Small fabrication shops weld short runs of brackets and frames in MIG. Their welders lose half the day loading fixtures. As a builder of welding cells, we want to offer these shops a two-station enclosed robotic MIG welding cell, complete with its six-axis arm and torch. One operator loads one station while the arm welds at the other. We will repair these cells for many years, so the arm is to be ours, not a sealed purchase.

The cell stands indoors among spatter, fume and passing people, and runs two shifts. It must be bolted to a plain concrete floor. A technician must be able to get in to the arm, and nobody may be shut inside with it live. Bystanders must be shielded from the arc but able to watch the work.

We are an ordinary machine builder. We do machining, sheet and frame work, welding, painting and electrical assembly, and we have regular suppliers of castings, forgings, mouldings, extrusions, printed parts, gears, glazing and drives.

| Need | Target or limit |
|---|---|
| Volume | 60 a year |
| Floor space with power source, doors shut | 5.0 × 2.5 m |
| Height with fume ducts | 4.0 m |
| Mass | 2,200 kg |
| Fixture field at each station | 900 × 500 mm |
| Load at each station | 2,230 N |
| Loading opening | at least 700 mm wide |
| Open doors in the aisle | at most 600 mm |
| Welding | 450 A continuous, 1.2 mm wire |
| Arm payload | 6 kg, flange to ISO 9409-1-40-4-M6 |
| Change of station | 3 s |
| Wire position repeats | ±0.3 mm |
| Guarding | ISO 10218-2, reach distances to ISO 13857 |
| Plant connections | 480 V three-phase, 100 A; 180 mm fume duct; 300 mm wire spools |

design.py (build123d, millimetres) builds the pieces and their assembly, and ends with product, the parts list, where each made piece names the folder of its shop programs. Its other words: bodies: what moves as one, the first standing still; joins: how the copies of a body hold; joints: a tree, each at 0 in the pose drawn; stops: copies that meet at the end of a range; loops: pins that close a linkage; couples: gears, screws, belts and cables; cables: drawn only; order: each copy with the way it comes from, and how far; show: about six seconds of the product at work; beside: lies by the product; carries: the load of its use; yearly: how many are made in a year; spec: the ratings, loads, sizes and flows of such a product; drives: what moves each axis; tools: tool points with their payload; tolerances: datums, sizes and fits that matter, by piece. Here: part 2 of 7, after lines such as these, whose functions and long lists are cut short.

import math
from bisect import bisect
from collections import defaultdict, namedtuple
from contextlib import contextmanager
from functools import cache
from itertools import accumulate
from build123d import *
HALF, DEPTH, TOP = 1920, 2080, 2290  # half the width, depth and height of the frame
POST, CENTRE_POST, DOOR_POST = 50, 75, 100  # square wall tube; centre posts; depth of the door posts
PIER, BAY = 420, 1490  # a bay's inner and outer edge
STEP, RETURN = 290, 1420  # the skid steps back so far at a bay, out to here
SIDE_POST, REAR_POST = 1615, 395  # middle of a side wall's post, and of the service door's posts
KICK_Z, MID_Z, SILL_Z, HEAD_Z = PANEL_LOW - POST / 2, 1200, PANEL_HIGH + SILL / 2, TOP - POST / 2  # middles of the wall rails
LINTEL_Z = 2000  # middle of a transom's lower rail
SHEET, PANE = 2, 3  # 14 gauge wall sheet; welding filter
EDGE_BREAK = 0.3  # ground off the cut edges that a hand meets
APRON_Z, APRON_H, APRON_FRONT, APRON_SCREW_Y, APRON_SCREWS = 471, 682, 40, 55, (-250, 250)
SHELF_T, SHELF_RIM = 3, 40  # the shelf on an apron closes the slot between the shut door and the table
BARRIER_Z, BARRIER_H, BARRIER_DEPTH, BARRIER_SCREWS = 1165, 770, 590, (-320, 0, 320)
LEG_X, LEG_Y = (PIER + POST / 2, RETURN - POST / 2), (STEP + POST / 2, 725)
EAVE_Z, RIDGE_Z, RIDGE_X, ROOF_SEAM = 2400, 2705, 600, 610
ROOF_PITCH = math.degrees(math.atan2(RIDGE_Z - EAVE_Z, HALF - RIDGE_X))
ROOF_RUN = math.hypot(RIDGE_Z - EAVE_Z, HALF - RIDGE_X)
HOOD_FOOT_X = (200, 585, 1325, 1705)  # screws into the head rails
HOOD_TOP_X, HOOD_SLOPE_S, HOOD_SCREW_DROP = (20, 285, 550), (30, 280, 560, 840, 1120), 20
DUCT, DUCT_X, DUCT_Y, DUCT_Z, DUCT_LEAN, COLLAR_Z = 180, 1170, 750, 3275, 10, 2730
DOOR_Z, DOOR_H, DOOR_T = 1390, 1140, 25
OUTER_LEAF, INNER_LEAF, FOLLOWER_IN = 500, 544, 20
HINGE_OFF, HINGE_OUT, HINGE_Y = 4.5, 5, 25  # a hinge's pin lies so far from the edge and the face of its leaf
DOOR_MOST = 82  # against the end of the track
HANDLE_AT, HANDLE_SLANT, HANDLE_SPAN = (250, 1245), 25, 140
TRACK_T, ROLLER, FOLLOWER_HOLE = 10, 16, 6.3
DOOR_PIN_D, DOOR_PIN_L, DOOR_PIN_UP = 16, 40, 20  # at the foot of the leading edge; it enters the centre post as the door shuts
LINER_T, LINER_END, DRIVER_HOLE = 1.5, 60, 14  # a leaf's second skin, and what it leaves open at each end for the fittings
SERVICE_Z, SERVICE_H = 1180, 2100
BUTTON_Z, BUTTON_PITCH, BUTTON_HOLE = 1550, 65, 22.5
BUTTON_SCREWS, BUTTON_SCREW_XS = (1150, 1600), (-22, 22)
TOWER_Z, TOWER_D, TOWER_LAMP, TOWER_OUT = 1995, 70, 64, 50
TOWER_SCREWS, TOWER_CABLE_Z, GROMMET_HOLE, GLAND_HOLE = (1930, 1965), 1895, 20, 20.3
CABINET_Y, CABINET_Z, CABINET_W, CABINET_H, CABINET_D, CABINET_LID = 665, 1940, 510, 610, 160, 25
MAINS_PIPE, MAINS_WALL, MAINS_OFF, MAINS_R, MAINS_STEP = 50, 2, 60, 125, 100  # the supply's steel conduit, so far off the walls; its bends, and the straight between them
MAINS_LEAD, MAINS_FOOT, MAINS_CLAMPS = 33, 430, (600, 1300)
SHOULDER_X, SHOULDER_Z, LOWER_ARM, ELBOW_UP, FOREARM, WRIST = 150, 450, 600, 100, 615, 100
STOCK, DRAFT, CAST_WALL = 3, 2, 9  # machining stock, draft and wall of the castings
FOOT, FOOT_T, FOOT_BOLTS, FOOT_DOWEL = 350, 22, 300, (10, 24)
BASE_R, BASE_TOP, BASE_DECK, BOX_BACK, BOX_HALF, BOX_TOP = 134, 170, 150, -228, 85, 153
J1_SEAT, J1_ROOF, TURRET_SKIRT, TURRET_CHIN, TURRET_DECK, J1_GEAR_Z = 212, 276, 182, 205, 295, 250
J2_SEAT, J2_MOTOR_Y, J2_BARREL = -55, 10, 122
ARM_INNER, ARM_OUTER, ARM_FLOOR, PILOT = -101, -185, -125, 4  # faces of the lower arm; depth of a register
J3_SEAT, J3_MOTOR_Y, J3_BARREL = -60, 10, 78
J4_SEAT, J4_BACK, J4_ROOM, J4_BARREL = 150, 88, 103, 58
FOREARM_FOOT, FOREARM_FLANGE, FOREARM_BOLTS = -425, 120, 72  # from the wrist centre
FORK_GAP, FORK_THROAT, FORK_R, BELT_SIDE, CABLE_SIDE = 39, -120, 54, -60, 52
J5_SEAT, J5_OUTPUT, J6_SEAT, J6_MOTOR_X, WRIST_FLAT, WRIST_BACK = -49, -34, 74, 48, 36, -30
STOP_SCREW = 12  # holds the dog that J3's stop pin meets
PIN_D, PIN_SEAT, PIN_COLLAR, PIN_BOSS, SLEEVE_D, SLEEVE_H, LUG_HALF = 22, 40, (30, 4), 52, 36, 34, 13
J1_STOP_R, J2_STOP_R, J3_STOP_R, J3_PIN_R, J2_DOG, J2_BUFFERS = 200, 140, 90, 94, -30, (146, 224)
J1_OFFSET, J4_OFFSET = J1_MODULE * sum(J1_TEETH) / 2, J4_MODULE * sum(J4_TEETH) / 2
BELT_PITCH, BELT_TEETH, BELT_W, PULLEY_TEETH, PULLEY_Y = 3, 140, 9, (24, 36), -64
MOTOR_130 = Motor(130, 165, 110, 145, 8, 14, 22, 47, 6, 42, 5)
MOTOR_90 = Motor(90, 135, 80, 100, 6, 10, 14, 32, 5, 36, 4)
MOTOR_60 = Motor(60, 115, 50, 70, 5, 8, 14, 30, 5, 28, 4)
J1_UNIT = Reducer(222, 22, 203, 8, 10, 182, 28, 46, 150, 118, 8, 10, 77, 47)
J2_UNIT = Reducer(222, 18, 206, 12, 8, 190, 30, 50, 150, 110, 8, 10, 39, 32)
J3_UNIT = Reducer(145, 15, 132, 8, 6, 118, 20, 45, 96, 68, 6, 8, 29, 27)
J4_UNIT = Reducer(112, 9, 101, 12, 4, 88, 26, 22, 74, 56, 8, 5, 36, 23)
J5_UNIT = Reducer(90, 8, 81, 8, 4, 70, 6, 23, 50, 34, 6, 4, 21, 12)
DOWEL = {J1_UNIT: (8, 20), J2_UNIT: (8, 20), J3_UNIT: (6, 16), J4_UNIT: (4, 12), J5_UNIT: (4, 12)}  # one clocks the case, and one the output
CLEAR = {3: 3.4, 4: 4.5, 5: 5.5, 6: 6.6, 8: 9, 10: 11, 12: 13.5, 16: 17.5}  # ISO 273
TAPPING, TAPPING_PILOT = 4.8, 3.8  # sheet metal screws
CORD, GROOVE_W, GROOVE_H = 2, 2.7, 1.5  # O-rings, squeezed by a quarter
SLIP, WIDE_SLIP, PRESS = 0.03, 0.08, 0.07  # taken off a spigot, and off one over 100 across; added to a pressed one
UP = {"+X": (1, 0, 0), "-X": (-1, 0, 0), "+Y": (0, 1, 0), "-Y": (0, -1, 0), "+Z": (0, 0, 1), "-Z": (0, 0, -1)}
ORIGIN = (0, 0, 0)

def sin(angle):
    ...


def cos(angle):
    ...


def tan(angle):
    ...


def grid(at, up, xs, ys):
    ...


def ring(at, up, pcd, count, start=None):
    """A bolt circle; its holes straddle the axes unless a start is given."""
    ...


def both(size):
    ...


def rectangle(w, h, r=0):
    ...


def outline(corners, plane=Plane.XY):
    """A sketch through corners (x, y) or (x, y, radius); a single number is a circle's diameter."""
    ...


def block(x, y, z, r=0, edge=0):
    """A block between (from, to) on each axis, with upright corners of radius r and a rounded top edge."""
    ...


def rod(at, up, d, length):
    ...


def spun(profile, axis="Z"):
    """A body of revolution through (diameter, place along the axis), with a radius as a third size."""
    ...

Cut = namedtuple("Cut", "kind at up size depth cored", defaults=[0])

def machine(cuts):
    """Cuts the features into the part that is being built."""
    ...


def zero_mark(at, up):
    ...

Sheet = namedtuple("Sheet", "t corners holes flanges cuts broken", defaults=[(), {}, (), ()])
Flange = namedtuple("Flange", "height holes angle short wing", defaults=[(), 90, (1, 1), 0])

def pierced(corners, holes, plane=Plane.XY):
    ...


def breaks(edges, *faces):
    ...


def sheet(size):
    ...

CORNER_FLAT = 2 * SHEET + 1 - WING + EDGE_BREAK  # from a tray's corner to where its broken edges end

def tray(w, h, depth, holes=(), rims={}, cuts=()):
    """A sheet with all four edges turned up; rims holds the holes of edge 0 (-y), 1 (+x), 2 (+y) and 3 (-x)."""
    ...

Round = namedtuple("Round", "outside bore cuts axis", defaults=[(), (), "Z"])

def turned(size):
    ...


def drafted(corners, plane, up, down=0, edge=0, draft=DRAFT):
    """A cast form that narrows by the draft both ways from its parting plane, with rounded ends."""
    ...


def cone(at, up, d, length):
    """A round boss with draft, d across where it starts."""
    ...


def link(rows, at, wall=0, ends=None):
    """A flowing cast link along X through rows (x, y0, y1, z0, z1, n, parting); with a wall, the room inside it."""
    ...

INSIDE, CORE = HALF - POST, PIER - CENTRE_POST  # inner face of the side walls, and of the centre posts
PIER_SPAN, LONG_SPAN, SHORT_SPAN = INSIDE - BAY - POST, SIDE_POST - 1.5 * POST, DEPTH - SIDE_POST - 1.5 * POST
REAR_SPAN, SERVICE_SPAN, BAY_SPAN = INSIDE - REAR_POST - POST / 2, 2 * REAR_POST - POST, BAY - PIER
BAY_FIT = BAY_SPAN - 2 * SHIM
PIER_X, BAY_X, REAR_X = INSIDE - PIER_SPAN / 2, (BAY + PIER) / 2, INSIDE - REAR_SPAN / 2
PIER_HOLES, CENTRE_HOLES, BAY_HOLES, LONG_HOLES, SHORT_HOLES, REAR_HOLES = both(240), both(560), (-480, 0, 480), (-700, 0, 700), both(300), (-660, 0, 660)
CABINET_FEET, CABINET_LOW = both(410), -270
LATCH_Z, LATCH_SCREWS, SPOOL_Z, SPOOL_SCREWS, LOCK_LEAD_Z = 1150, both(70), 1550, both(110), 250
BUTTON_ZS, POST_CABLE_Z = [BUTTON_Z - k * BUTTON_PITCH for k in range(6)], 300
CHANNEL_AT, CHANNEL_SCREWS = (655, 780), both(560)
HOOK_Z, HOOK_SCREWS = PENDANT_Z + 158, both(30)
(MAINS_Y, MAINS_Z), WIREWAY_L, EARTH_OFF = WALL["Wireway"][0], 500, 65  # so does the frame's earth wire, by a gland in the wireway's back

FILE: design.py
APRON = Sheet(SHEET, rectangle(BAY_FIT, APRON_H), [(x - BAY_X, z, 8) for x in LEG_X for z in APRON_SCREWS], {k: Flange(STEP - APRON_FRONT, [(APRON_H / 2 + z, STEP - APRON_SCREW_Y, 8) for z in APRON_SCREWS]) for k in (1, 3)},
              broken=breaks(range(4), 0, SHEET))


@cache
def make_apron():
    return sheet(APRON)


APRON_SHELF = Sheet(SHELF_T, rectangle(BAY_FIT, STEP - APRON_FRONT), flanges={0: Flange(SHELF_RIM, short=(5, 5))}, broken=breaks([0], 0, SHELF_T))


@cache
def make_apron_shelf():
    return sheet(APRON_SHELF)


FLASH_BARRIER = Sheet(4, rectangle(BARRIER_DEPTH, BARRIER_H), flanges={1: Flange(25), 3: Flange(45, [(BARRIER_H / 2 + z, 22, 7) for z in BARRIER_SCREWS])}, broken=breaks(range(4), 0, 4))


@cache
def make_flash_barrier():
    return sheet(FLASH_BARRIER)


def pane(width, holes, low=SILL_Z):
    """A window of tinted welding filter, behind the frame; its wide holes let it grow with heat."""
    return Sheet(PANE, rectangle(width, HEAD_Z - low + 24, 3), cuts=[Cut("drill", grid((0, 0, PANE), "+Z", holes, both(HEAD_Z - low)), "+Z", 7, PANE)])


PIER_WINDOW = pane(PIER_SPAN - 14, PIER_HOLES)


@cache
def make_pier_window():
    return sheet(PIER_WINDOW)


CENTRE_WINDOW = pane(2 * CORE - 4, CENTRE_HOLES)


@cache
def make_centre_window():
    return sheet(CENTRE_WINDOW)


TRANSOM_WINDOW = pane(BAY_SPAN - 10, BAY_HOLES, LINTEL_Z)


@cache
def make_transom_window():
    return sheet(TRANSOM_WINDOW)


SIDE_WINDOW = pane(LONG_SPAN - 4, LONG_HOLES)


@cache
def make_side_window():
    return sheet(SIDE_WINDOW)


SHORT_WINDOW = pane(SHORT_SPAN - 4, SHORT_HOLES)


@cache
def make_short_window():
    return sheet(SHORT_WINDOW)


REAR_WINDOW = pane(REAR_SPAN - 14, REAR_HOLES)


@cache
def make_rear_window():
    return sheet(REAR_WINDOW)


# ================================================================ doors
KNUCKLE_U, KNUCKLE_V = OUTER_LEAF + 2 * HINGE_OFF, DOOR_T + 2 * HINGE_OUT  # the middle hinge, from the post's hinge
FOLLOWER_U, FOLLOWER_V, TRACK_V = HINGE_OFF + INNER_LEAF - FOLLOWER_IN, -HINGE_OUT - DOOR_T / 2, HINGE_OUT + DOOR_T / 2
TAG_SCREWS, TAG_Y, SWITCH_SCREWS, SWITCH_Y, SLOT_PLAY = (60, 120), 17, (-465, -405), 34, 0.8


def fold(angle):
    """The inner leaf's angle to the front, and the follower's place along the track, with the outer leaf opened so far."""
    u, v = KNUCKLE_U * cos(angle) + KNUCKLE_V * sin(angle), KNUCKLE_V * cos(angle) - KNUCKLE_U * sin(angle)
    reach = math.hypot(FOLLOWER_U, FOLLOWER_V)
    lean = math.asin((TRACK_V - v) / reach)
    return math.degrees(lean - math.atan2(FOLLOWER_V, FOLLOWER_U)), u + reach * math.cos(lean)


def handle_holes(x, z, slant):
    return [(x + s * sin(slant), z + s * cos(slant), CLEAR[6]) for s in both(HANDLE_SPAN)]


def inner_leaf(side):
    """Seen from the inside, with the middle hinge at -x; the left one is drawn upside down."""
    holes = [(FOLLOWER_IN, DOOR_T / 2, FOLLOWER_HOLE), *((u, TAG_Y, CLEAR[4]) for u in TAG_SCREWS)]
    rim = [(u if side > 0 else INNER_LEAF - u, v, d) for u, v, d in holes]
    return tray(INNER_LEAF, DOOR_H, DOOR_T, handle_holes(HANDLE_AT[0] - INNER_LEAF / 2, side * (HANDLE_AT[1] - DOOR_Z), side * HANDLE_SLANT),
                {2 if side > 0 else 0: rim, 1: [(DOOR_PIN_UP if side > 0 else DOOR_H - DOOR_PIN_UP, DOOR_T / 2, FOLLOWER_HOLE)]})


def liner(width, height, holes=(), edges=(0, 2)):
    """Lies flush between a leaf's side rims, with flanges down to its skin. Welded all round, it closes the leaf to a box that doesn't twist."""
    return Sheet(LINER_T, rectangle(width - 2 * SHEET, height - 2 * LINER_END), holes, {k: Flange(DOOR_T - SHEET, short=(3, 3)) for k in edges})


OUTER_DOOR_LEAF = tray(OUTER_LEAF, DOOR_H, DOOR_T)


@cache
def make_outer_door_leaf():
    return sheet(OUTER_DOOR_LEAF)


LEFT_INNER_LEAF = inner_leaf(-1)


@cache
def make_left_inner_leaf():
    return sheet(LEFT_INNER_LEAF)


RIGHT_INNER_LEAF = inner_leaf(1)


@cache
def make_right_inner_leaf():
    return sheet(RIGHT_INNER_LEAF)


OUTER_LINER = liner(OUTER_LEAF, DOOR_H)


@cache
def make_outer_liner():
    return sheet(OUTER_LINER)


INNER_LINER = liner(INNER_LEAF, DOOR_H, [(x, y, DRIVER_HOLE) for x, y, d in LEFT_INNER_LEAF.holes + RIGHT_INNER_LEAF.holes])  # for either hand's handle screws


@cache
def make_inner_liner():
    return sheet(INNER_LINER)


DOOR_PIN_STUD, DOOR_PIN_NOSE = 15, 12
DOOR_PIN = Round([(4.8, -DOOR_PIN_STUD), (6, 0.6 - DOOR_PIN_STUD), (6, 0), (DOOR_PIN_D, 0), (DOOR_PIN_D, DOOR_PIN_L - DOOR_PIN_NOSE), (DOOR_PIN_D - 8, DOOR_PIN_L)],
                 cuts=[Cut("drill", [(DOOR_PIN_D / 2, 0, 5)], "+X", 4, DOOR_PIN_D)])  # a tommy bar holds it while its nut is tightened


@cache
def make_door_pin():
    return turned(DOOR_PIN)


SERVICE_W = SERVICE_SPAN - 4 * HINGE_OFF
ACTUATOR_AT, ACTUATOR_T, ACTUATOR_SCREWS = (REAR_POST - 57, LATCH_Z - SERVICE_Z), 12, both(70)
SERVICE_DOOR = tray(SERVICE_W, SERVICE_H, DOOR_T, handle_holes(SERVICE_W / 2 - 90, 0, 0) + [(ACTUATOR_AT[0], ACTUATOR_AT[1] + y, CLEAR[5]) for y in ACTUATOR_SCREWS])


@cache
def make_service_door():
    return sheet(SERVICE_DOOR)


LOCK_STRIP = 130  # stays open along the service door's free edge, for its handle and lock
SERVICE_LINER_H = SERVICE_H / 2 - LINER_END  # two, whose flanges meet as a rib across the door
SERVICE_LINER = liner(SERVICE_W - LOCK_STRIP, SERVICE_LINER_H + 2 * LINER_END, edges=(0, 1, 2))


@cache
def make_service_liner():
    return sheet(SERVICE_LINER)


SLOT = (BAY - HINGE_OFF - BAY_X - fold(0)[1] - 3 - ROLLER / 2, BAY - HINGE_OFF - BAY_X - fold(DOOR_MOST)[1] + ROLLER / 2)
DOOR_TRACK = Sheet(TRACK_T, [(-BAY_SPAN / 2 + 2, -22), (BAY_SPAN / 2 - 2, -22), (BAY_SPAN / 2 - 2, 46, 5), (-BAY_SPAN / 2 + 2, 46, 5)], [(sum(SLOT) / 2, 0, SLOT[1] - SLOT[0], ROLLER + SLOT_PLAY, (ROLLER + SLOT_PLAY) / 2)], cuts=[Cut("thread", [(x, SWITCH_Y, TRACK_T) for x in SWITCH_SCREWS], "+Z", 4, TRACK_T)],
                   broken=breaks(range(4), 0, TRACK_T))


@cache
def make_door_track():
    return sheet(DOOR_TRACK)


FOLLOWER_PAD = Sheet(5, rectangle(30, 16, 2), [(0, 0, FOLLOWER_HOLE)])


@cache
def make_follower_pad():
    return sheet(FOLLOWER_PAD)


STOP_T, STOP_DEPTH, CATCH_SCREWS, CATCH_Y = 15, 40, both(48), 9.4
DOOR_STOP = Sheet(STOP_T, rectangle(70, STOP_DEPTH), cuts=[Cut("tap", [(x, STOP_DEPTH / 2 - CATCH_Y, STOP_T) for x in CATCH_SCREWS], "+Z", 3, 7)])


@cache
def make_door_stop():
    return sheet(DOOR_STOP)


STRIKE_H = 28
DOOR_STRIKE = Sheet(4, rectangle(60, STRIKE_H))


@cache
def make_door_strike():
    return sheet(DOOR_STRIKE)


# ================================================================ hood
EAVE_H, RIDGE_H, ROOF_DROP = EAVE_Z - TOP, RIDGE_Z - TOP, SHEET / cos(ROOF_PITCH)
GABLE_SCREWS = [(x, RIDGE_H - HOOD_SCREW_DROP) for x in HOOD_TOP_X] + [(HALF - s * cos(ROOF_PITCH) - HOOD_SCREW_DROP * sin(ROOF_PITCH), EAVE_H + s * sin(ROOF_PITCH) - HOOD_SCREW_DROP * cos(ROOF_PITCH)) for s in HOOD_SLOPE_S]
ROOF_SCREWS, ROOF_W, DUCT_S, COLLAR_SCREWS = [s + SHEET * tan(ROOF_PITCH) for s in HOOD_SLOPE_S], ROOF_RUN, (HALF - DUCT_X) / cos(ROOF_PITCH), both(220)
# The ridge sheet's sides turn down as two beams, and the slopes are screwed to them
RAFTER_H, RAFTER_DROP, FRONT_SCREWS, REAR_SCREWS = 80, 26, both(300), (-585, -195, 195, 585)
RAFTER_SCREWS = [(SHEET + ROOF_SEAM) / 2 + y for y in FRONT_SCREWS] + [(ROOF_SEAM + DEPTH - SHEET) / 2 + y for y in REAR_SCREWS]


def gable(hand):
    corners = [(0.5, 0), (HALF, 0), (HALF, EAVE_H), (RIDGE_X, RIDGE_H), (0.5, RIDGE_H)]
    corners = corners if hand > 0 else [(-x, y) for x, y in corners[1::-1] + corners[:1:-1]]
    foot = Flange(45, [(x - 0.5 if hand > 0 else HALF - x, POST / 2, 7) for x in HOOD_FOOT_X], short=(1, 6)[::hand])
    return Sheet(SHEET, corners, [(hand * x, y, 6) for x, y in GABLE_SCREWS], {0: foot}, broken=breaks(range(1, len(corners)), 0, SHEET))


def roof(depth, low, high, top, holes=()):
    """A slope of the hood from the eave (x = 0) up, with its end wall; low, high and top: holes in its flanges at -y, +y and the ridge."""
    down = HOOD_SCREW_DROP - SHEET
    return Sheet(SHEET, [(0, -depth / 2), (ROOF_W, -depth / 2), (ROOF_W, depth / 2), (0, depth / 2)], holes, {
        0: Flange(32, [(s, down, d) for s, d in low], short=(1, 10)), 2: Flange(32, [(ROOF_W - s, down, d) for s, d in high], short=(10, 1)),
        1: Flange(40, [(depth / 2 + y, RAFTER_DROP - ROOF_DROP, TAPPING_PILOT) for y in top], 90 + ROOF_PITCH, (8, 8)),
        3: Flange(EAVE_H - ROOF_DROP, angle=90 - ROOF_PITCH, wing=4.6)}, broken=breaks([3], 0, SHEET))


def rear_roof(side):
    y = side * (DUCT_Y - (DEPTH - SHEET + ROOF_SEAM) / 2)
    holes = [(DUCT_S, y, DUCT - 6)] + [(DUCT_S + dx, y + dy, TAPPING_PILOT) for dx in COLLAR_SCREWS for dy in COLLAR_SCREWS]
    holes += [(s, (DEPTH - SHEET + ROOF_SEAM) / 2 - STAY_Y + 22, TAPPING_PILOT) for s in STAY_SCREWS] * (side < 0)
    rims = [[(s, 6) for s in ROOF_SCREWS[1::3]], [(s, TAPPING_PILOT) for s in ROOF_SCREWS]]
    return roof(DEPTH - SHEET - ROOF_SEAM, *rims[::side], REAR_SCREWS, holes)


STAY_Y, STAY_S, STAY_SCREWS = 925, (600, 1130), (650, 1080)  # the plate that stands on the roof behind the left riser, and doesn't touch it
ROOF_PLATE = Sheet(SHEET, [(STAY_S[0], 0), (STAY_S[1], 0), (STAY_S[1] + 60, 150), (STAY_S[0] + 185, 310)], flanges={0: Flange(40, [(s - STAY_S[0], 22, 6) for s in STAY_SCREWS], short=(8, 8))},
                   broken=breaks(range(4), 0, SHEET))


@cache
def make_roof_plate():
    return sheet(ROOF_PLATE)


LEFT_GABLE = gable(1)


@cache
def make_left_gable():
    return sheet(LEFT_GABLE)


RIGHT_GABLE = gable(-1)


@cache
def make_right_gable():
    return sheet(RIGHT_GABLE)


FRONT_ROOF = roof(ROOF_SEAM - SHEET, *[[(s, TAPPING_PILOT) for s in ROOF_SCREWS]] * 2, FRONT_SCREWS)


@cache
def make_front_roof():
    return sheet(FRONT_ROOF)


LEFT_ROOF = rear_roof(-1)


@cache
def make_left_roof():
    return sheet(LEFT_ROOF)


RIGHT_ROOF = rear_roof(1)


@cache
def make_right_roof():
    return sheet(RIGHT_ROOF)


RIDGE_RIM = Flange(34, [(RIDGE_X + s * x, HOOD_SCREW_DROP, TAPPING_PILOT) for x in HOOD_TOP_X for s in (-1, 1)], short=(12, 12))
RIDGE_SHEET = Sheet(SHEET, rectangle(2 * RIDGE_X, DEPTH - 2 * SHEET), flanges={
    0: RIDGE_RIM, 1: Flange(RAFTER_H, [(DEPTH - SHEET - y, RAFTER_DROP, 6) for y in RAFTER_SCREWS]), 2: RIDGE_RIM, 3: Flange(RAFTER_H, [(y - SHEET, RAFTER_DROP, 6) for y in RAFTER_SCREWS])})


@cache
def make_ridge_sheet():
    return sheet(RIDGE_SHEET)


RIB, RIB_T, RIB_LENGTH, RIB_X = 50, 4, DEPTH - 30, 50


@cache
def make_ridge_rib():
    with BuildPart() as part:
        extrude(outline([(0, 0), (RIB, 0), (RIB, RIB_T), (RIB_T, RIB_T), (RIB_T, RIB), (0, RIB)], Plane.YZ), RIB_LENGTH / 2, both=True)
    return part.part


# ================================================================ cabinet, plates and brackets
LATCH_YS, GLAND_XS, BACKPLATE_Y, BACKPLATE_SCREWS = (-228, 212), range(-200, 201, 50), 25, (both(410), both(480))
GASKET_T, SEAL_FACE, HINGE_SCREWS, HINGE_SCREW_OUT = 2.2, 16, (-240, -80, 80, 240), 14
CABINET = tray(CABINET_W, CABINET_H, CABINET_D, [(x, CABINET_LOW, CLEAR[6]) for x in CABINET_FEET], {0: [(CABINET_W / 2 + x, 40, GLAND_HOLE) for x in GLAND_XS], 1: [(CABINET_H / 2 + y, CABINET_D - 18, TAPPING_PILOT) for y in LATCH_YS],
    3: [(CABINET_H / 2 + y, CABINET_D + GASKET_T / 2 - HINGE_SCREW_OUT, TAPPING_PILOT) for y in HINGE_SCREWS]})


@cache
def make_cabinet():
    """Its four corners are welded, and ground back to a flat that breaks both walls' edges."""
    with BuildPart() as part:
        add(sheet(CABINET))
        chamfer([e for e in part.edges().filter_by(Axis.Z) if abs(e.center().X) + abs(e.center().Y) > (CABINET_W + CABINET_H) / 2 - CORNER_FLAT], EDGE_BREAK)
    return part.part


CABINET_DOOR = tray(CABINET_W, CABINET_H, CABINET_LID, rims={1: [(CABINET_H / 2 - y, CABINET_LID / 2, TAPPING_PILOT) for y in LATCH_YS],
    3: [(CABINET_H / 2 + y, CABINET_LID + GASKET_T / 2 - HINGE_SCREW_OUT, TAPPING_PILOT) for y in HINGE_SCREWS]})


@cache
def make_cabinet_door():
    return sheet(CABINET_DOOR)


# Welded into the mouths of cabinet and door: the faces that the gasket lies between.
CABINET_FLANGE = Sheet(SHEET, rectangle(CABINET_W - 2 * SHEET, CABINET_H - 2 * SHEET, 2), [(0, 0, CABINET_W - 2 * SEAL_FACE, CABINET_H - 2 * SEAL_FACE, 4)], broken=breaks(range(4), SHEET))


@cache
def make_cabinet_flange():
    return sheet(CABINET_FLANGE)


CABINET_FOOT = Sheet(SHEET, [(-20, -70), (20, -70), (20, 14, 8), (-20, 14, 8)], [(0, 0, 7)])


@cache
def make_cabinet_foot():
    return sheet(CABINET_FOOT)


RAIL_YS, RAIL_SCREWS, BOARD_Y, BOARD_W, BOARD_H, BOARD_T, BOARD_HOLES = (160, 10, -115), both(360), -212, 100, 70, 2, (both(90), both(60))
BACKPLATE = Sheet(4, rectangle(450, 520, 5), [(x, y, 7) for x in BACKPLATE_SCREWS[0] for y in BACKPLATE_SCREWS[1]], cuts=[Cut("thread", [(x, y, 4) for x in RAIL_SCREWS for y in RAIL_YS], "+Z", 4, 4), Cut("thread", [(x, BOARD_Y + y, 4) for x in BOARD_HOLES[0] for y in BOARD_HOLES[1]], "+Z", 3, 4)])


@cache
def make_backplate():
    return sheet(BACKPLATE)


@cache
def make_interface_board():
    with BuildPart() as part:
        extrude(pierced(rectangle(BOARD_W, BOARD_H), [(x, y, 3.2) for x in BOARD_HOLES[0] for y in BOARD_HOLES[1]]), BOARD_T)
    return part.part


BUTTON_MID = sum(BUTTON_SCREWS) / 2
BUTTON_PLATE = Sheet(3, rectangle(62, BUTTON_SCREWS[1] - BUTTON_SCREWS[0] + 24, 4), [(0, z - BUTTON_MID, BUTTON_HOLE) for z in BUTTON_ZS] + [(x, z - BUTTON_MID, CLEAR[5]) for z in BUTTON_SCREWS for x in BUTTON_SCREW_XS],
                     broken=breaks(range(4), 3))


@cache
def make_button_plate():
    return sheet(BUTTON_PLATE)


TOWER_STUDS = both(44)
TOWER_BRACKET = Sheet(5, [(-32, 0), (32, 0), (32, 86, 20), (-32, 86, 20)], [(0, TOWER_OUT, 12)] + [(x, TOWER_OUT, CLEAR[5]) for x in TOWER_STUDS], {0: Flange(78, [(32, TOWER_Z - z, CLEAR[5]) for z in TOWER_SCREWS])})


@cache
def make_tower_bracket():
    return sheet(TOWER_BRACKET)


CHANNEL_W, CHANNEL_H, CONDUIT_Z, CONDUIT_OUT = 84, 650, 900, 34
CABLE_CHANNEL = Sheet(SHEET, rectangle(CHANNEL_W, CHANNEL_H), [(0, y, 6) for y in CHANNEL_SCREWS], {1: Flange(50), 3: Flange(50, [(CHANNEL_H / 2 + CHANNEL_AT[1] - CONDUIT_Z, CONDUIT_OUT, GROMMET_HOLE)])},
                      broken=breaks(range(4), 0, SHEET))


@cache
def make_cable_channel():
    return sheet(CABLE_CHANNEL)


# From its connector in the wireway's rear end, round the cell's corner and down the rear wall: the supply never enters the cell.
MAINS_SHOULDER, MAINS_GLAND = 12, 50
MAINS_START = (-HALF - SHEET - MAINS_OFF, MAINS_Y + WIREWAY_L / 2 + MAINS_SHOULDER, MAINS_Z)
MAINS_RUN, MAINS_DROP = DEPTH + SHEET + MAINS_OFF - MAINS_R - MAINS_START[1], MAINS_Z - MAINS_R - MAINS_FOOT


@cache
def mains_path():
    with BuildLine() as centre:
        run = Line(ORIGIN, (0, MAINS_RUN, 0))
        corner = TangentArc(run @ 1, run @ 1 + (MAINS_R, MAINS_R, 0), tangent=run % 1)
        across = Line(corner @ 1, corner @ 1 + (MAINS_STEP, 0, 0))
        knee = TangentArc(across @ 1, across @ 1 + (MAINS_R, 0, -MAINS_R), tangent=across % 1)
        Line(knee @ 1, knee @ 1 - (0, 0, MAINS_DROP))
    return centre.wire()


@cache
def make_mains_conduit():
    path = mains_path()
    with BuildPart() as part:
        with BuildSketch(Plane.XZ):
            Circle(MAINS_PIPE / 2)
            Circle(MAINS_PIPE / 2 - MAINS_WALL, mode=Mode.SUBTRACT)
        sweep(path=path)
    return part.part


PENDANT_HOOK = Sheet(3, rectangle(50, 36), flanges={2: Flange(15), 0: Flange(36, [(25 + x, 26, 5.5) for x in HOOK_SCREWS])})


@cache
def make_pendant_hook():
    return sheet(PENDANT_HOOK)


# ================================================================ the arm's castings
SIDE = Plane.XZ  # the parting of turret, elbow and forearm; its z is the arm's -y


def register(d, at, up, depth, cored):
    """A bore for a spigot that closes a grease room: its mouth has a step for an O-ring."""
    return [Cut("pocket", [at], up, d + 2 * GROOVE_W, GROOVE_H, cored), Cut("seat", [tuple(Vector(at) - Vector(UP[up]) * GROOVE_H)], up, d, depth - GROOVE_H, cored)]


def motor_seat(motor, at, up, depth, cored=0, tap=0):
    """The register and four threads for a servo motor."""
    return [*register(motor.spigot, at, up, depth, cored), Cut("tap", ring(at, up, motor.pcd, 4), up, motor.screw, tap or 2 * motor.screw)]


def reducer_seat(unit, at, up, depth, cored=0, clock=0):
    """The register, threads and dowel hole for a reducer's case."""
    d, length = DOWEL[unit]
    return [*register(unit.body, at, up, depth, cored), Cut("tap", ring(at, up, unit.pcd, unit.count), up, unit.screw, 2 * unit.screw),
            Cut("pin hole", ring(at, up, unit.pcd, 1, clock), up, d, length / 2 + 1)]


def output_seat(unit, at, up, wall, pilot=PILOT):
    """The register, screw holes and dowel hole for a reducer's output flange."""
    floor = tuple(Vector(at) - Vector(UP[up]) * pilot)
    return [Cut("seat", [at], up, unit.face, pilot), Cut("drill", ring(floor, up, unit.out_pcd, unit.out_count), up, CLEAR[unit.out_screw], wall + STOCK + 1),
            Cut("ream", ring(floor, up, unit.out_pcd, 1, 0), up, DOWEL[unit][0], wall + STOCK + 1)]


def pin_seat(at, up):
    """The spot face and the bore for a stop pin in its boss."""
    return [Cut("pocket", [tuple(Vector(p) + Vector(UP[up]) * (STOCK + 1)) for p in at], up, PIN_BOSS + 12, STOCK + 1), Cut("seat", at, up, PIN_D, PIN_SEAT)]


PIPE_D, PIPE_SEAT, J1_FACE_RING, PIPE_DOWEL, PIPE_DOWEL_X = 60, 62, 89, (4, 30), 36
J1_PIN_AT, PIN_FLOOR, BOX_CEILING, HARNESS_AT = (-J1_STOP_R, 0, BASE_TOP), 6, 141, (-142, 0, 84)  # the harness is clamped behind its sockets
CONNECTOR_Z, CONNECTOR_SCREWS = 78, (both(108), both(98))
BASE_CUTS = [
    Cut("face", [(-30, 0, 0)], "-Z", (420, 360), STOCK),
    Cut("pocket", [(0, 0, BASE_DECK - STOCK - 1)], "-Z", 144, STOCK + 1),
    Cut("face", [(0, 0, BASE_TOP)], "+Z", (264, 264), STOCK),
    Cut("pocket", grid((0, 0, FOOT_T + 3), "+Z", both(FOOT_BOLTS), both(FOOT_BOLTS)), "+Z", 34, 3),
    Cut("pocket", [(HARNESS_AT[0], 0, BOX_TOP + 4)], "+Z", 16, 4),
    *pin_seat([J1_PIN_AT], "+Z"),
    *output_seat(J1_UNIT, (0, 0, BASE_TOP), "+Z", BASE_TOP - PILOT - BASE_DECK),
    Cut("pocket", [(0, 0, BASE_TOP - PILOT)], "+Z", J1_FACE_RING + 2 * GROOVE_W, GROOVE_H),
    Cut("seat", [(0, 0, BASE_TOP - PILOT - GROOVE_H)], "+Z", PIPE_SEAT, 17),
    Cut("drill", grid((0, 0, FOOT_T), "+Z", both(FOOT_BOLTS), both(FOOT_BOLTS)), "+Z", CLEAR[16], FOOT_T),
    Cut("drill", [(HARNESS_AT[0], 0, BOX_TOP)], "+Z", CLEAR[6], BOX_TOP - BOX_CEILING),
    Cut("ream", [(PIPE_DOWEL_X, 0, BASE_TOP - PILOT - GROOVE_H)], "+Z", PIPE_DOWEL[0], 19),
    Cut("pin hole", [(0, -FOOT_BOLTS / 2, 0)], "-Z", FOOT_DOWEL[0] + SLIP, 12),
    Cut("slot", [(0, FOOT_BOLTS / 2, 0)], "-Z", (FOOT_DOWEL[0] + SLIP, FOOT_DOWEL[0] + 2), 12),
    Cut("face", [(BOX_BACK, 0, BOX_TOP / 2)], "-X", (180, 170), 8),
    Cut("pocket", [(BOX_BACK, 0, CONNECTOR_Z)], "-X", (104, 86, 12), 18),
    Cut("thread", grid((BOX_BACK, 0, CONNECTOR_Z), "-X", *CONNECTOR_SCREWS), "-X", 5, 16),
]


BASE_MARKS = [zero_mark((0, (BASE_TOP - 10 + STOCK) * tan(DRAFT) - BASE_R, BASE_TOP - 10), "-Y")]
BASE_PARTING, BASE_WALL = Plane.XY.offset(-STOCK), 14


def rear_box(inset, half):
    return [(BOX_BACK - 5.5 + inset, -half, 14), (-60, -half, 14), (-60, half, 14), (BOX_BACK - 5.5 + inset, half, 14)]


@cache
def arm_base_skin():
    with BuildPart() as part:
        add(drafted(rectangle(FOOT, FOOT, 25), BASE_PARTING, FOOT_T + STOCK + 2, edge=3))
        add(drafted(2 * BASE_R, BASE_PARTING, BASE_TOP + 2 * STOCK, edge=6))
        add(drafted(rear_box(0, BOX_HALF), BASE_PARTING, BOX_TOP + STOCK + 2, edge=6, draft=1.2))
        add(cone((-J1_STOP_R, 0, BOX_CEILING), "+Z", PIN_BOSS, BASE_TOP + STOCK - BOX_CEILING))
    return part.part


@cache
def arm_base_core():
    """The room under the deck and in the connector box, with its print below the foot."""
    with BuildPart() as part:
        add(drafted(2 * (BASE_R - BASE_WALL), BASE_PARTING, BASE_DECK, 30, edge=12))
        add(drafted(rear_box(BASE_WALL + 2, BOX_HALF - BASE_WALL), BASE_PARTING, BOX_CEILING + STOCK, 30, edge=8, draft=1.2))
        add(cone(J1_PIN_AT, "-Z", PIN_BOSS, PIN_SEAT + PIN_FLOOR), mode=Mode.SUBTRACT)
    return part.part


@cache
def make_arm_base():
    with BuildPart() as part:
        add(arm_base_skin())
        add(arm_base_core(), mode=Mode.SUBTRACT)
        machine(BASE_CUTS + BASE_MARKS)
    return part.part


def about_j2(angle, y):
    return (SHOULDER_X + J2_STOP_R * sin(angle), y, SHOULDER_Z + J2_STOP_R * cos(angle))

J1_MOTOR_AT, J2_AT, SEAL_D, SEAL_W = (-J1_OFFSET, 0, TURRET_DECK), (SHOULDER_X, J2_SEAT, SHOULDER_Z), 75, 8
J2_MOTOR_AT = (SHOULDER_X, J2_MOTOR_Y, SHOULDER_Z)
J1_PORTS, J2_PORTS = [(-45, y, TURRET_DECK) for y in (73, -73)], [(SHOULDER_X, J2_MOTOR_Y, SHOULDER_Z + z) for z in (82, -82)]  # grease goes in, and out
# A bay door may be open only while its zone switch faces the cam on the J1 pipe: J1 then lies so far toward the other station.
ZONE, CAM_D, ZONE_GAP, ZONE_W, ZONE_SCREWS = (30, 70), 56, 2.5, 14, (9, 22)
ZONE_FRAMES = [Rot(0, 0, s * (180 - sum(ZONE) / 2)) * Pos((CAM_D + ZONE_W) / 2 + ZONE_GAP, 0, TURRET_DECK) * Rot(0, 0, 90 + 90 * s) for s in (1, -1)]
LOOM_AT, LOOM_SCREW = (0, -75, 345), -28  # the clamp for the harness on its way to the shoulder
LOOM_W, LOOM_H = 16, LOOM_AT[2] - TURRET_DECK
TURRET_CUTS = [
    Cut("face", [(0, 0, TURRET_SKIRT)], "-Z", (270, 270), 6),
    Cut("pocket", [(0, 0, TURRET_SKIRT - 1)], "-Z", 236, J1_SEAT - TURRET_SKIRT + 1, 160),
    *reducer_seat(J1_UNIT, (0, 0, J1_SEAT), "-Z", J1_ROOF - J1_SEAT),
    Cut("seat", [(0, 0, J1_ROOF)], "-Z", SEAL_D, SEAL_W),
    Cut("pocket", [(0, 0, J1_ROOF + SEAL_W)], "-Z", PIPE_D + 4, 18),
    Cut("pocket", [(-100, 0, TURRET_DECK + 6)], "+Z", (208, 180, 12), 6),
    Cut("tap", [tuple((at * Pos(0, y, 0)).position) for at in ZONE_FRAMES for y in ZONE_SCREWS], "+Z", 3, 8),
    Cut("tap", [(LOOM_SCREW, LOOM_AT[1], TURRET_DECK)], "+Z", 5, 10),
    *motor_seat(MOTOR_130, J1_MOTOR_AT, "+Z", 7, 90, tap=13),
    Cut("thread", J1_PORTS, "+Z", 6, TURRET_DECK - J1_ROOF + 1),
    Cut("pocket", [(SHOULDER_X, J2_SEAT - STOCK - 1, SHOULDER_Z)], "-Y", 294, STOCK + 1, 160),
    *reducer_seat(J2_UNIT, J2_AT, "-Y", J2_UNIT.depth + 4),
    *pin_seat([about_j2(a, J2_SEAT) for a in J2_BUFFERS], "-Y"),
    Cut("pocket", [(SHOULDER_X, J2_MOTOR_Y + STOCK + 1, SHOULDER_Z)], "+Y", 200, STOCK + 1, 80),
    *motor_seat(MOTOR_130, J2_MOTOR_AT, "+Y", 33, 80),
    Cut("drill", J2_PORTS, "+Y", 5, 33),
    Cut("tap", J2_PORTS, "+Y", 6, 10),
]
TURRET_MARKS = [zero_mark((0, 3 - BASE_R, TURRET_SKIRT + 8), "-Y")]


@cache
def turret_skin():
    top = TURRET_DECK + 5
    web = [(60, TURRET_CHIN - 3, 0), (178, TURRET_CHIN - 3, 12), (SHOULDER_X + J2_BARREL - 8, SHOULDER_Z - 36, 0), (SHOULDER_X - J2_BARREL + 8, SHOULDER_Z - 36, 0), (46, 300, 40)]
    reach, half = J1_STOP_R + SLEEVE_D / 2 + 8, PIN_BOSS / 2
    lug = [(BASE_R - 9, TURRET_SKIRT + 3), (reach, TURRET_SKIRT + 3, 8), (reach, J1_GEAR_Z, 30), (J1_STOP_R, top), (BASE_R - 9, top)]  # meets the base's stop pin
    lobe = [(-half - 6, J2_BARREL - 16), (half + 6, J2_BARREL - 16), (half, J2_STOP_R + half, half - 1), (-half, J2_STOP_R + half, half - 1)]  # carries one of J2's
    with BuildPart() as part:
        add(spun([(0, TURRET_SKIRT - 12), (2 * BASE_R - 8, TURRET_SKIRT - 12), (2 * BASE_R, 250, 200), (2 * BASE_R - 30, top + 6), (0, top + 6)]))
        add(Pos(-J1_OFFSET, 0, 0) * spun([(0, 232), (116, 232), (176, 268, 20), (176, top + 6), (0, top + 6)]))
        add(drafted([(-220, 234), (-150, 234), (-150, TURRET_SKIRT - 6), (160, TURRET_SKIRT - 6), (160, top), (-220, top)], SIDE, 140, 140), mode=Mode.INTERSECT)
        add(Pos(SHOULDER_X, 0, SHOULDER_Z) * drafted(2 * J2_BARREL, SIDE, STOCK - J2_SEAT, J2_MOTOR_Y + STOCK, edge=3))
        add(drafted(web, SIDE, 24, J2_MOTOR_Y + STOCK))
        add(drafted([(-56, 206, 14), (56, 206, 14), (56, 298, 14), (-56, 298, 14)], SIDE, BASE_R + 2))  # a pad for the rating plate
        add(drafted(lug, SIDE, LUG_HALF, LUG_HALF))
        for angle in J2_BUFFERS:
            add(Pos(SHOULDER_X, 0, SHOULDER_Z) * Rot(0, angle, 0) * drafted(lobe, SIDE, STOCK - J2_SEAT))
        # the J2 bore is cast from both sides
        add(cone((SHOULDER_X, J2_SEAT - STOCK, SHOULDER_Z), "+Y", J2_UNIT.body - 2 * STOCK, J2_UNIT.depth + 4), mode=Mode.SUBTRACT)
        add(cone((SHOULDER_X, J2_SEAT + J2_UNIT.depth, SHOULDER_Z), "+Y", MOTOR_130.spigot - 2 * STOCK, -J2_SEAT - J2_UNIT.depth), mode=Mode.SUBTRACT)
        add(cone((SHOULDER_X, J2_MOTOR_Y + STOCK, SHOULDER_Z), "-Y", MOTOR_130.spigot - 2 * STOCK - 2 * tan(DRAFT) * (-J2_SEAT - J2_UNIT.depth - J2_MOTOR_Y - STOCK), J2_MOTOR_Y + STOCK), mode=Mode.SUBTRACT)
    return part.part


@cache
def turret_core():
    """The gear room and the skirt's hollow, with prints below them and through the J1 motor's seat."""
    low = TURRET_SKIRT - 56
    with BuildPart() as part:
        add(spun([(0, low), (230, low), (230, J1_SEAT - STOCK, 4), (J1_UNIT.body - 2 * STOCK, J1_SEAT - STOCK), (J1_UNIT.body - 2 * STOCK, J1_ROOF - STOCK, 5), (0, J1_ROOF - STOCK)]))
        add(Pos(-J1_OFFSET, 0, 0) * spun([(0, J1_GEAR_Z - 4), (MOTOR_130.spigot - 2 * STOCK, J1_GEAR_Z - 4, 14), (MOTOR_130.spigot - 2 * STOCK, TURRET_DECK + 40), (0, TURRET_DECK + 40)]))
    return part.part


@cache
def make_turret():
    with BuildPart() as part:
        add(turret_skin())
        add(turret_core(), mode=Mode.SUBTRACT)
        machine(TURRET_CUTS + TURRET_MARKS)
    return part.part


ARM_PARTING = -145
ARM_PLANE = Plane((0, ARM_PARTING, 0), (0, 0, 1), (0, -1, 0))
ARM_ROWS = [(s, -w, w, -h, h, 4, 0) for s, w, h in ((-114, 114, 37), (30, 110, 37), (140, 86, 37), (300, 64, 34), (460, 68, 35), (570, 84, 37), (LOWER_ARM + 87, 87, 37))]
ARM_PADS = (3, 3, 2, 0, 2, 3, 3)  # row by row, the wall grows inward from the waist to the hubs, and so freezes toward their risers
ARM_CORE_ROWS = [(s + pad * ((s < 0) - (s > LOWER_ARM)), y0 + pad, y1 - pad, z0 + pad, z1 - pad, *form) for (s, y0, y1, z0, z1, *form), pad in zip(ARM_ROWS, ARM_PADS)]
ARM_HUBS = ((0, J2_UNIT, 148), (LOWER_ARM, J3_UNIT, 98))  # place, reducer, and the opening under its cover
ARM_WINDOWS, ARM_WINDOW_D, COVER_RIM = (215, 430), 46, 18
J2_DOG_AT, J3_DOG_AT = (J2_STOP_R * sin(J2_DOG), ARM_INNER, J2_STOP_R * cos(J2_DOG)), (0, ARM_INNER, LOWER_ARM - J3_STOP_R)
LOWER_ARM_CUTS = [
    *[Cut("pocket", [(0, ARM_OUTER - STOCK - 1, z)], "-Y", d + 46, STOCK + 1, d - 10) for z, unit, d in ARM_HUBS],
    *[Cut("pocket", [(0, ARM_FLOOR - STOCK - 1, z)], "-Y", d - 8, STOCK + 1) for z, unit, d in ARM_HUBS],
    *[Cut("tap", ring((0, ARM_OUTER, z), "-Y", d + COVER_RIM, 4), "-Y", 5, 10) for z, unit, d in ARM_HUBS],
    *[Cut("pocket", [(0, ARM_INNER + STOCK + 1, z)], "+Y", unit.face + 34, STOCK + 1) for z, unit, d in ARM_HUBS],
    Cut("pocket", [(0, ARM_INNER + STOCK + 1, J3_DOG_AT[2])], "+Y", 42, STOCK + 1),
    *pin_seat([J2_DOG_AT], "+Y"),
    *[cut for z, unit, d in ARM_HUBS for cut in output_seat(unit, (0, ARM_INNER, z), "+Y", ARM_INNER - PILOT - ARM_FLOOR)],
    Cut("pocket", [(0, ARM_INNER - 5, z) for z in ARM_WINDOWS], "+Y", ARM_WINDOW_D, 19, 30),
    Cut("thread", [J3_DOG_AT], "+Y", STOP_SCREW, ARM_INNER - ARM_FLOOR + 1),
    *[zero_mark((-unit.face / 2 - 12.5, ARM_INNER - 4, z), "-X") for z, unit, d in ARM_HUBS],
]


@cache
def lower_arm_skin():
    with BuildPart() as part:
        add(link(ARM_ROWS, ARM_PLANE, ends=(114, 87)))
        for z, unit, d in ARM_HUBS:
            add(cone((0, ARM_PARTING, z), "+Y", unit.face + 28, ARM_INNER + STOCK - ARM_PARTING))
            add(cone((0, ARM_PARTING, z), "-Y", d + 2 * COVER_RIM + 4, ARM_PARTING - ARM_OUTER + STOCK))
        for (x, y, z), d in ((J2_DOG_AT, PIN_BOSS), (J3_DOG_AT, 38)):
            add(cone((x, ARM_PARTING, z), "+Y", d, ARM_INNER + STOCK - ARM_PARTING))
    return part.part


@cache
def lower_arm_core():
    """The hollow, less the hubs' floors and the covers' rims, with a print through each cover's opening."""
    with BuildPart() as part:
        add(link(ARM_CORE_ROWS, ARM_PLANE, CAST_WALL, ends=(-ARM_CORE_ROWS[0][0], ARM_CORE_ROWS[-1][0] - LOWER_ARM)))
        for z, unit, d in ARM_HUBS:
            add(rod((0, ARM_FLOOR - STOCK, z), "+Y", unit.face + 20, 30), mode=Mode.SUBTRACT)
            add(rod((0, ARM_OUTER + 18, z), "-Y", d + 2 * COVER_RIM, 30), mode=Mode.SUBTRACT)
            add(cone((0, ARM_PARTING - 15, z), "-Y", d + 2, 60))
        add(rod(J2_DOG_AT, "-Y", PIN_BOSS - 4, PIN_SEAT + PIN_FLOOR), mode=Mode.SUBTRACT)
        add(rod((0, ARM_FLOOR, J3_DOG_AT[2]), "+Y", 30, 30), mode=Mode.SUBTRACT)
        for z in ARM_WINDOWS:
            add(cone((0, ARM_FLOOR - 2, z), "+Y", ARM_WINDOW_D - 5, 50))
    return part.part


@cache
def make_lower_arm():
    with BuildPart() as part:
        add(lower_arm_skin())
        add(lower_arm_core(), mode=Mode.SUBTRACT)
        machine(LOWER_ARM_CUTS)
    return part.part


J3_AT, J3_MOTOR_AT, J3_BUFFER_AT, J3_PORTS = (0, J3_SEAT, 0), (0, J3_MOTOR_Y, 0), (J3_PIN_R, J3_SEAT, 4), [(0, J3_MOTOR_Y, z) for z in both(106)]
J4_AT, J4_MOTOR_AT, J4_TUBE_D = (J4_SEAT, 0, ELBOW_UP), (J4_BACK, 0, ELBOW_UP + J4_OFFSET), 27
J4_FILL, J4_DRAIN = (J4_SEAT, 0, ELBOW_UP + J4_OFFSET + 15), (J4_ROOM + 12, 2 - J4_BARREL, ELBOW_UP)  # grease goes in at the pinion, and out beside the gear
FEEDER_BOLTS = [(-72, J3_MOTOR_Y, 38), (-106, J3_MOTOR_Y, 38), (-78, J3_MOTOR_Y, -4)]
ELBOW_CUTS = [
    Cut("face", [(15, J3_SEAT, 25)], "-Y", (290, 230), STOCK),
    *reducer_seat(J3_UNIT, J3_AT, "-Y", J3_UNIT.depth + 4, 60),
    Cut("seat", [J3_BUFFER_AT], "-Y", PIN_D, PIN_SEAT),
    Cut("pocket", [(-30, J3_MOTOR_Y + STOCK + 1, -8)], "+Y", (200, 170, 12), STOCK + 1),
    *motor_seat(MOTOR_90, J3_MOTOR_AT, "+Y", 48, 60),
    Cut("tap", FEEDER_BOLTS, "+Y", 8, 16),
    Cut("drill", J3_PORTS, "+Y", 5, 48),
    Cut("tap", J3_PORTS, "+Y", 6, 10),
    Cut("face", [(J4_SEAT, 0, ELBOW_UP + 20)], "+X", (130, 170), STOCK + 2),
    *reducer_seat(J4_UNIT, J4_AT, "+X", J4_SEAT - J4_ROOM, clock=90),
    Cut("drill", [J4_FILL], "+X", 5, 30),
    Cut("tap", [J4_FILL], "+X", 6, 10),
    Cut("pocket", [(J4_DRAIN[0], J3_SEAT, ELBOW_UP)], "-Y", 14, J4_DRAIN[1] - J3_SEAT),
    Cut("thread", [J4_DRAIN], "-Y", 6, 16),
    Cut("seat", [(J4_ROOM, 0, ELBOW_UP)], "+X", J4_TUBE_D, J4_ROOM - J4_BACK + 7),
    Cut("pocket", [(J4_BACK - 6, 0, ELBOW_UP + J4_OFFSET + 7)], "-X", (92, 82, 11), 6),
    *motor_seat(MOTOR_60, J4_MOTOR_AT, "-X", 34),
]


@cache
def elbow_skin():
    back, front, r = J4_BACK - 5, J4_SEAT + 5, J3_BARREL
    web = [(0, -r + 4, 0), (70, -r + 20, 50), (front - 10, 50, 6), (front - 10, 56, 0), (J4_ROOM, 56, 0), (J4_ROOM, ELBOW_UP - 22, 0), (0, r - 4, 0)]
    tail = [(-124, 54, 14), (-124, 20, 14), (-45, -58, 0), (-20, r - 6, 0)][::-1]
    with BuildPart() as part:
        add(rod((back - 5, 0, ELBOW_UP), "+X", 2 * J4_BARREL, front - back + 10))
        add(rod((back - 5, 0, ELBOW_UP + J4_OFFSET), "+X", 88, front - back + 10))
        fillet([e for e in part.edges().filter_by(Axis.X) if abs(e.center().Y) > 30 and ELBOW_UP + 20 < e.center().Z < ELBOW_UP + 50], 25)
        add(drafted([(back, 20), (front, 20), (front, 230), (back, 230)], SIDE, 70, 70), mode=Mode.INTERSECT)
        add(drafted(2 * r, SIDE, STOCK - J3_SEAT, J3_MOTOR_Y + STOCK, edge=3))
        add(drafted(web, SIDE, 26, J3_MOTOR_Y + STOCK))
        add(drafted(tail[::-1], SIDE, 12, J3_MOTOR_Y + STOCK))
        add(cone((J3_PIN_R, 0, J3_BUFFER_AT[2]), "-Y", PIN_BOSS + 4, 2 - J3_SEAT))
        add(cone((0, J3_SEAT - STOCK, 0), "+Y", J3_UNIT.body - 2 * STOCK, J3_UNIT.depth + 4), mode=Mode.SUBTRACT)
        add(cone((0, J3_SEAT + J3_UNIT.depth, 0), "+Y", MOTOR_90.spigot - 2 * STOCK, -J3_SEAT - J3_UNIT.depth), mode=Mode.SUBTRACT)
        add(cone((0, J3_MOTOR_Y + STOCK, 0), "-Y", MOTOR_90.spigot - 2 * STOCK - 2 * tan(DRAFT) * (-J3_SEAT - J3_UNIT.depth - J3_MOTOR_Y - STOCK), J3_MOTOR_Y + STOCK), mode=Mode.SUBTRACT)
    return part.part


@cache
def elbow_core():
    """The J4 gear room, with prints through the reducer's seat and the motor's."""
    with BuildPart() as part:
        add(rod((J4_ROOM + STOCK, 0, ELBOW_UP), "+X", J4_UNIT.body - 2 * STOCK, 100))
        add(rod((J4_BACK + 34 - STOCK, 0, ELBOW_UP + J4_OFFSET), "-X", MOTOR_60.spigot - 2 * STOCK, 70))
    return part.part


@cache
def make_elbow_housing():
    with BuildPart() as part:
        add(elbow_skin())
        add(elbow_core(), mode=Mode.SUBTRACT)
        machine(ELBOW_CUTS)
    return part.part


def belt_centres():
    """The distance at which the belt lies taut on its two pulleys."""
    small, large = (n * BELT_PITCH / 2 / math.pi for n in PULLEY_TEETH)
    span = BELT_PITCH * (BELT_TEETH - sum(PULLEY_TEETH) / 2) / 2
    return (span + math.sqrt(span**2 - 2 * (large - small) ** 2)) / 2


J5_MOTOR_X, FORK_BACK, FOREARM_SEAT, HUB_SPIGOT = -belt_centres(), -240, 14, 44
FOREARM_ROWS = [(x, -h, h, -left, right, n, 0) for x, h, left, right, n in ((-420, 40, 40, 40, 2), (-370, 39, 39, 39, 2), (-310, 42, 41, 43, 2.3), (-250, 47, 45, 52, 3), (-195, 49, 46, 54, 3.5))]
COVER_SCREWS, PLATE_SCREWS, BEARING = ((-215, -70), both(80)), ((J5_MOTOR_X - 42, J5_MOTOR_X + 42), both(44)), (40, 52, 7)
HUB_DOWEL, HUB_DOWEL_R = (6, 16), 50
FOREARM_CUTS = [
    Cut("face", [(-95, BELT_SIDE, 0)], "-Y", (310, 116), STOCK),
    Cut("pocket", [(0, BELT_SIDE, 0)], "-Y", J5_UNIT.flange + 2, J5_SEAT - BELT_SIDE),
    Cut("seat", [(0, J5_SEAT, 0)], "-Y", J5_UNIT.body, 12),
    Cut("thread", ring((0, J5_SEAT, 0), "-Y", J5_UNIT.pcd, J5_UNIT.count), "-Y", J5_UNIT.screw, 11),
    Cut("ream", ring((0, J5_SEAT, 0), "-Y", J5_UNIT.pcd, 1, 0), "-Y", DOWEL[J5_UNIT][0], 11),
    Cut("pocket", [(J5_MOTOR_X, BELT_SIDE, 0)], "-Y", (68, 66, 7), 16),
    Cut("tap", [(x, BELT_SIDE, z) for xs, zs in (COVER_SCREWS, PLATE_SCREWS) for x in xs for z in zs], "-Y", 4, 8),
    Cut("face", [(-95, CABLE_SIDE, 0)], "+Y", (310, 116), STOCK),
    Cut("seat", [(0, CABLE_SIDE, 0)], "+Y", BEARING[1] - 0.02, 10),
    Cut("pocket", [(0, CABLE_SIDE - 10, 0)], "+Y", BEARING[1] - 3, 5),
    Cut("tap", [(x, CABLE_SIDE, z) for x in COVER_SCREWS[0] for z in COVER_SCREWS[1]], "+Y", 4, 8),
    *[Cut("pocket", [(FOREARM_FOOT + FOREARM_SEAT + 12, y, z) for z in both(88)], up, (24, 42, 5.5), 32) for y, up in ((-60, "-Y"), (60, "+Y"))],
    Cut("face", [(FOREARM_FOOT, 0, 0)], "-X", (126, 126), STOCK + 2),
    Cut("seat", [(FOREARM_FOOT, 0, 0)], "-X", HUB_SPIGOT, 6),
    Cut("drill", grid((FOREARM_FOOT, 0, 0), "-X", both(FOREARM_BOLTS), both(FOREARM_BOLTS)), "-X", CLEAR[8], FOREARM_SEAT + 1),
    Cut("pin hole", [(FOREARM_FOOT, 0, HUB_DOWEL_R)], "-X", HUB_DOWEL[0], HUB_DOWEL[1] / 2 + 1),
]
FOREARM_MARKS = [zero_mark((FORK_R - (FORK_GAP + 6) * tan(DRAFT), FORK_GAP + 6, 0), "+X")]


def fork_outline(inset=0):
    r = FORK_R - inset
    return [(FORK_BACK + inset, -r, 36 - inset), (r, -r, r - 0.5), (r, r, r - 0.5), (FORK_BACK + inset, r, 36 - inset)]


@cache
def forearm_skin():
    with BuildPart() as part:
        add(rod((FOREARM_FOOT - 10, 0, 0), "+X", FOREARM_FLANGE, 40))
        add(drafted([(FOREARM_FOOT - 5, -70), (FOREARM_FOOT + 19, -70), (FOREARM_FOOT + 19, 70), (FOREARM_FOOT - 5, 70)], SIDE, 70, 70), mode=Mode.INTERSECT)
        add(link(FOREARM_ROWS, SIDE))
        add(drafted(fork_outline(), SIDE, STOCK - BELT_SIDE, CABLE_SIDE + STOCK, edge=3))
    return part.part


@cache
def forearm_core():
    """The hollow neck and the J5 motor's room, with prints at the foot and through both side windows."""
    with BuildPart() as part:
        add(link([(FOREARM_FOOT + 12, *FOREARM_ROWS[0][1:]), *FOREARM_ROWS[1:]], SIDE, CAST_WALL + 1))
        add(rod((FOREARM_FOOT - 50, 0, 0), "+X", HUB_SPIGOT - 2 * STOCK, 70))
        extrude(outline([(-206, -43, 8), (FORK_THROAT - 9, -43, 8), (FORK_THROAT - 9, 43, 8), (-206, 43, 8)], SIDE.offset(-CABLE_SIDE + 8)), CABLE_SIDE - BELT_SIDE - 21, dir=(0, -1, 0))
        add(cone((J5_MOTOR_X, -30, 0), "-Y", 60, 70))
        add(cone((J5_MOTOR_X, 30, 0), "+Y", 56, 60))
    return part.part


@cache
def fork_core():
    """The gap between the cheeks, with its print all round them."""
    return drafted([(FORK_THROAT, -80, 8), (90, -80, 8), (90, 80, 8), (FORK_THROAT, 80, 8)], SIDE, FORK_GAP, FORK_GAP, edge=5)


@cache
def make_forearm():
    with BuildPart() as part:
        add(forearm_skin())
        add([forearm_core(), fork_core()], mode=Mode.SUBTRACT)
        machine(FOREARM_CUTS + FOREARM_MARKS)
    return part.part

# ================================================================ the arm's turned pieces, plates and covers
def keyway(motor_or_shaft, low, high, play=0.0):
    """The key of a shaft (diameter, key) on +x, or with play the way for it in a hub: DIN 6885."""
    d, key = motor_or_shaft
    return block((0, d / 2 + 0.4 * key + 10 * play), both(key + play), (low, high))


def hub_screw(shaft, hub, z, d):
    """The thread for a hub's set screw, on +y."""
    return Cut("thread", [(0, hub / 2, z)], "+Y", d, (hub - shaft) / 2 + 1)


def disc(d, low, high, edge=0.5):
    return [(d - 2 * edge, low), (d, low + edge), (d, high - edge), (d - 2 * edge, high)]


# The pipe stands still in the turret, clocked by a dowel in its flange. Over the seal's lead-in it is cut away but for one tab: the cam for the zone switches.
CAM_W, CAM_H, PIPE_TOP = round(CAM_D * sin((ZONE[1] - ZONE[0]) / 2)), 15, 160
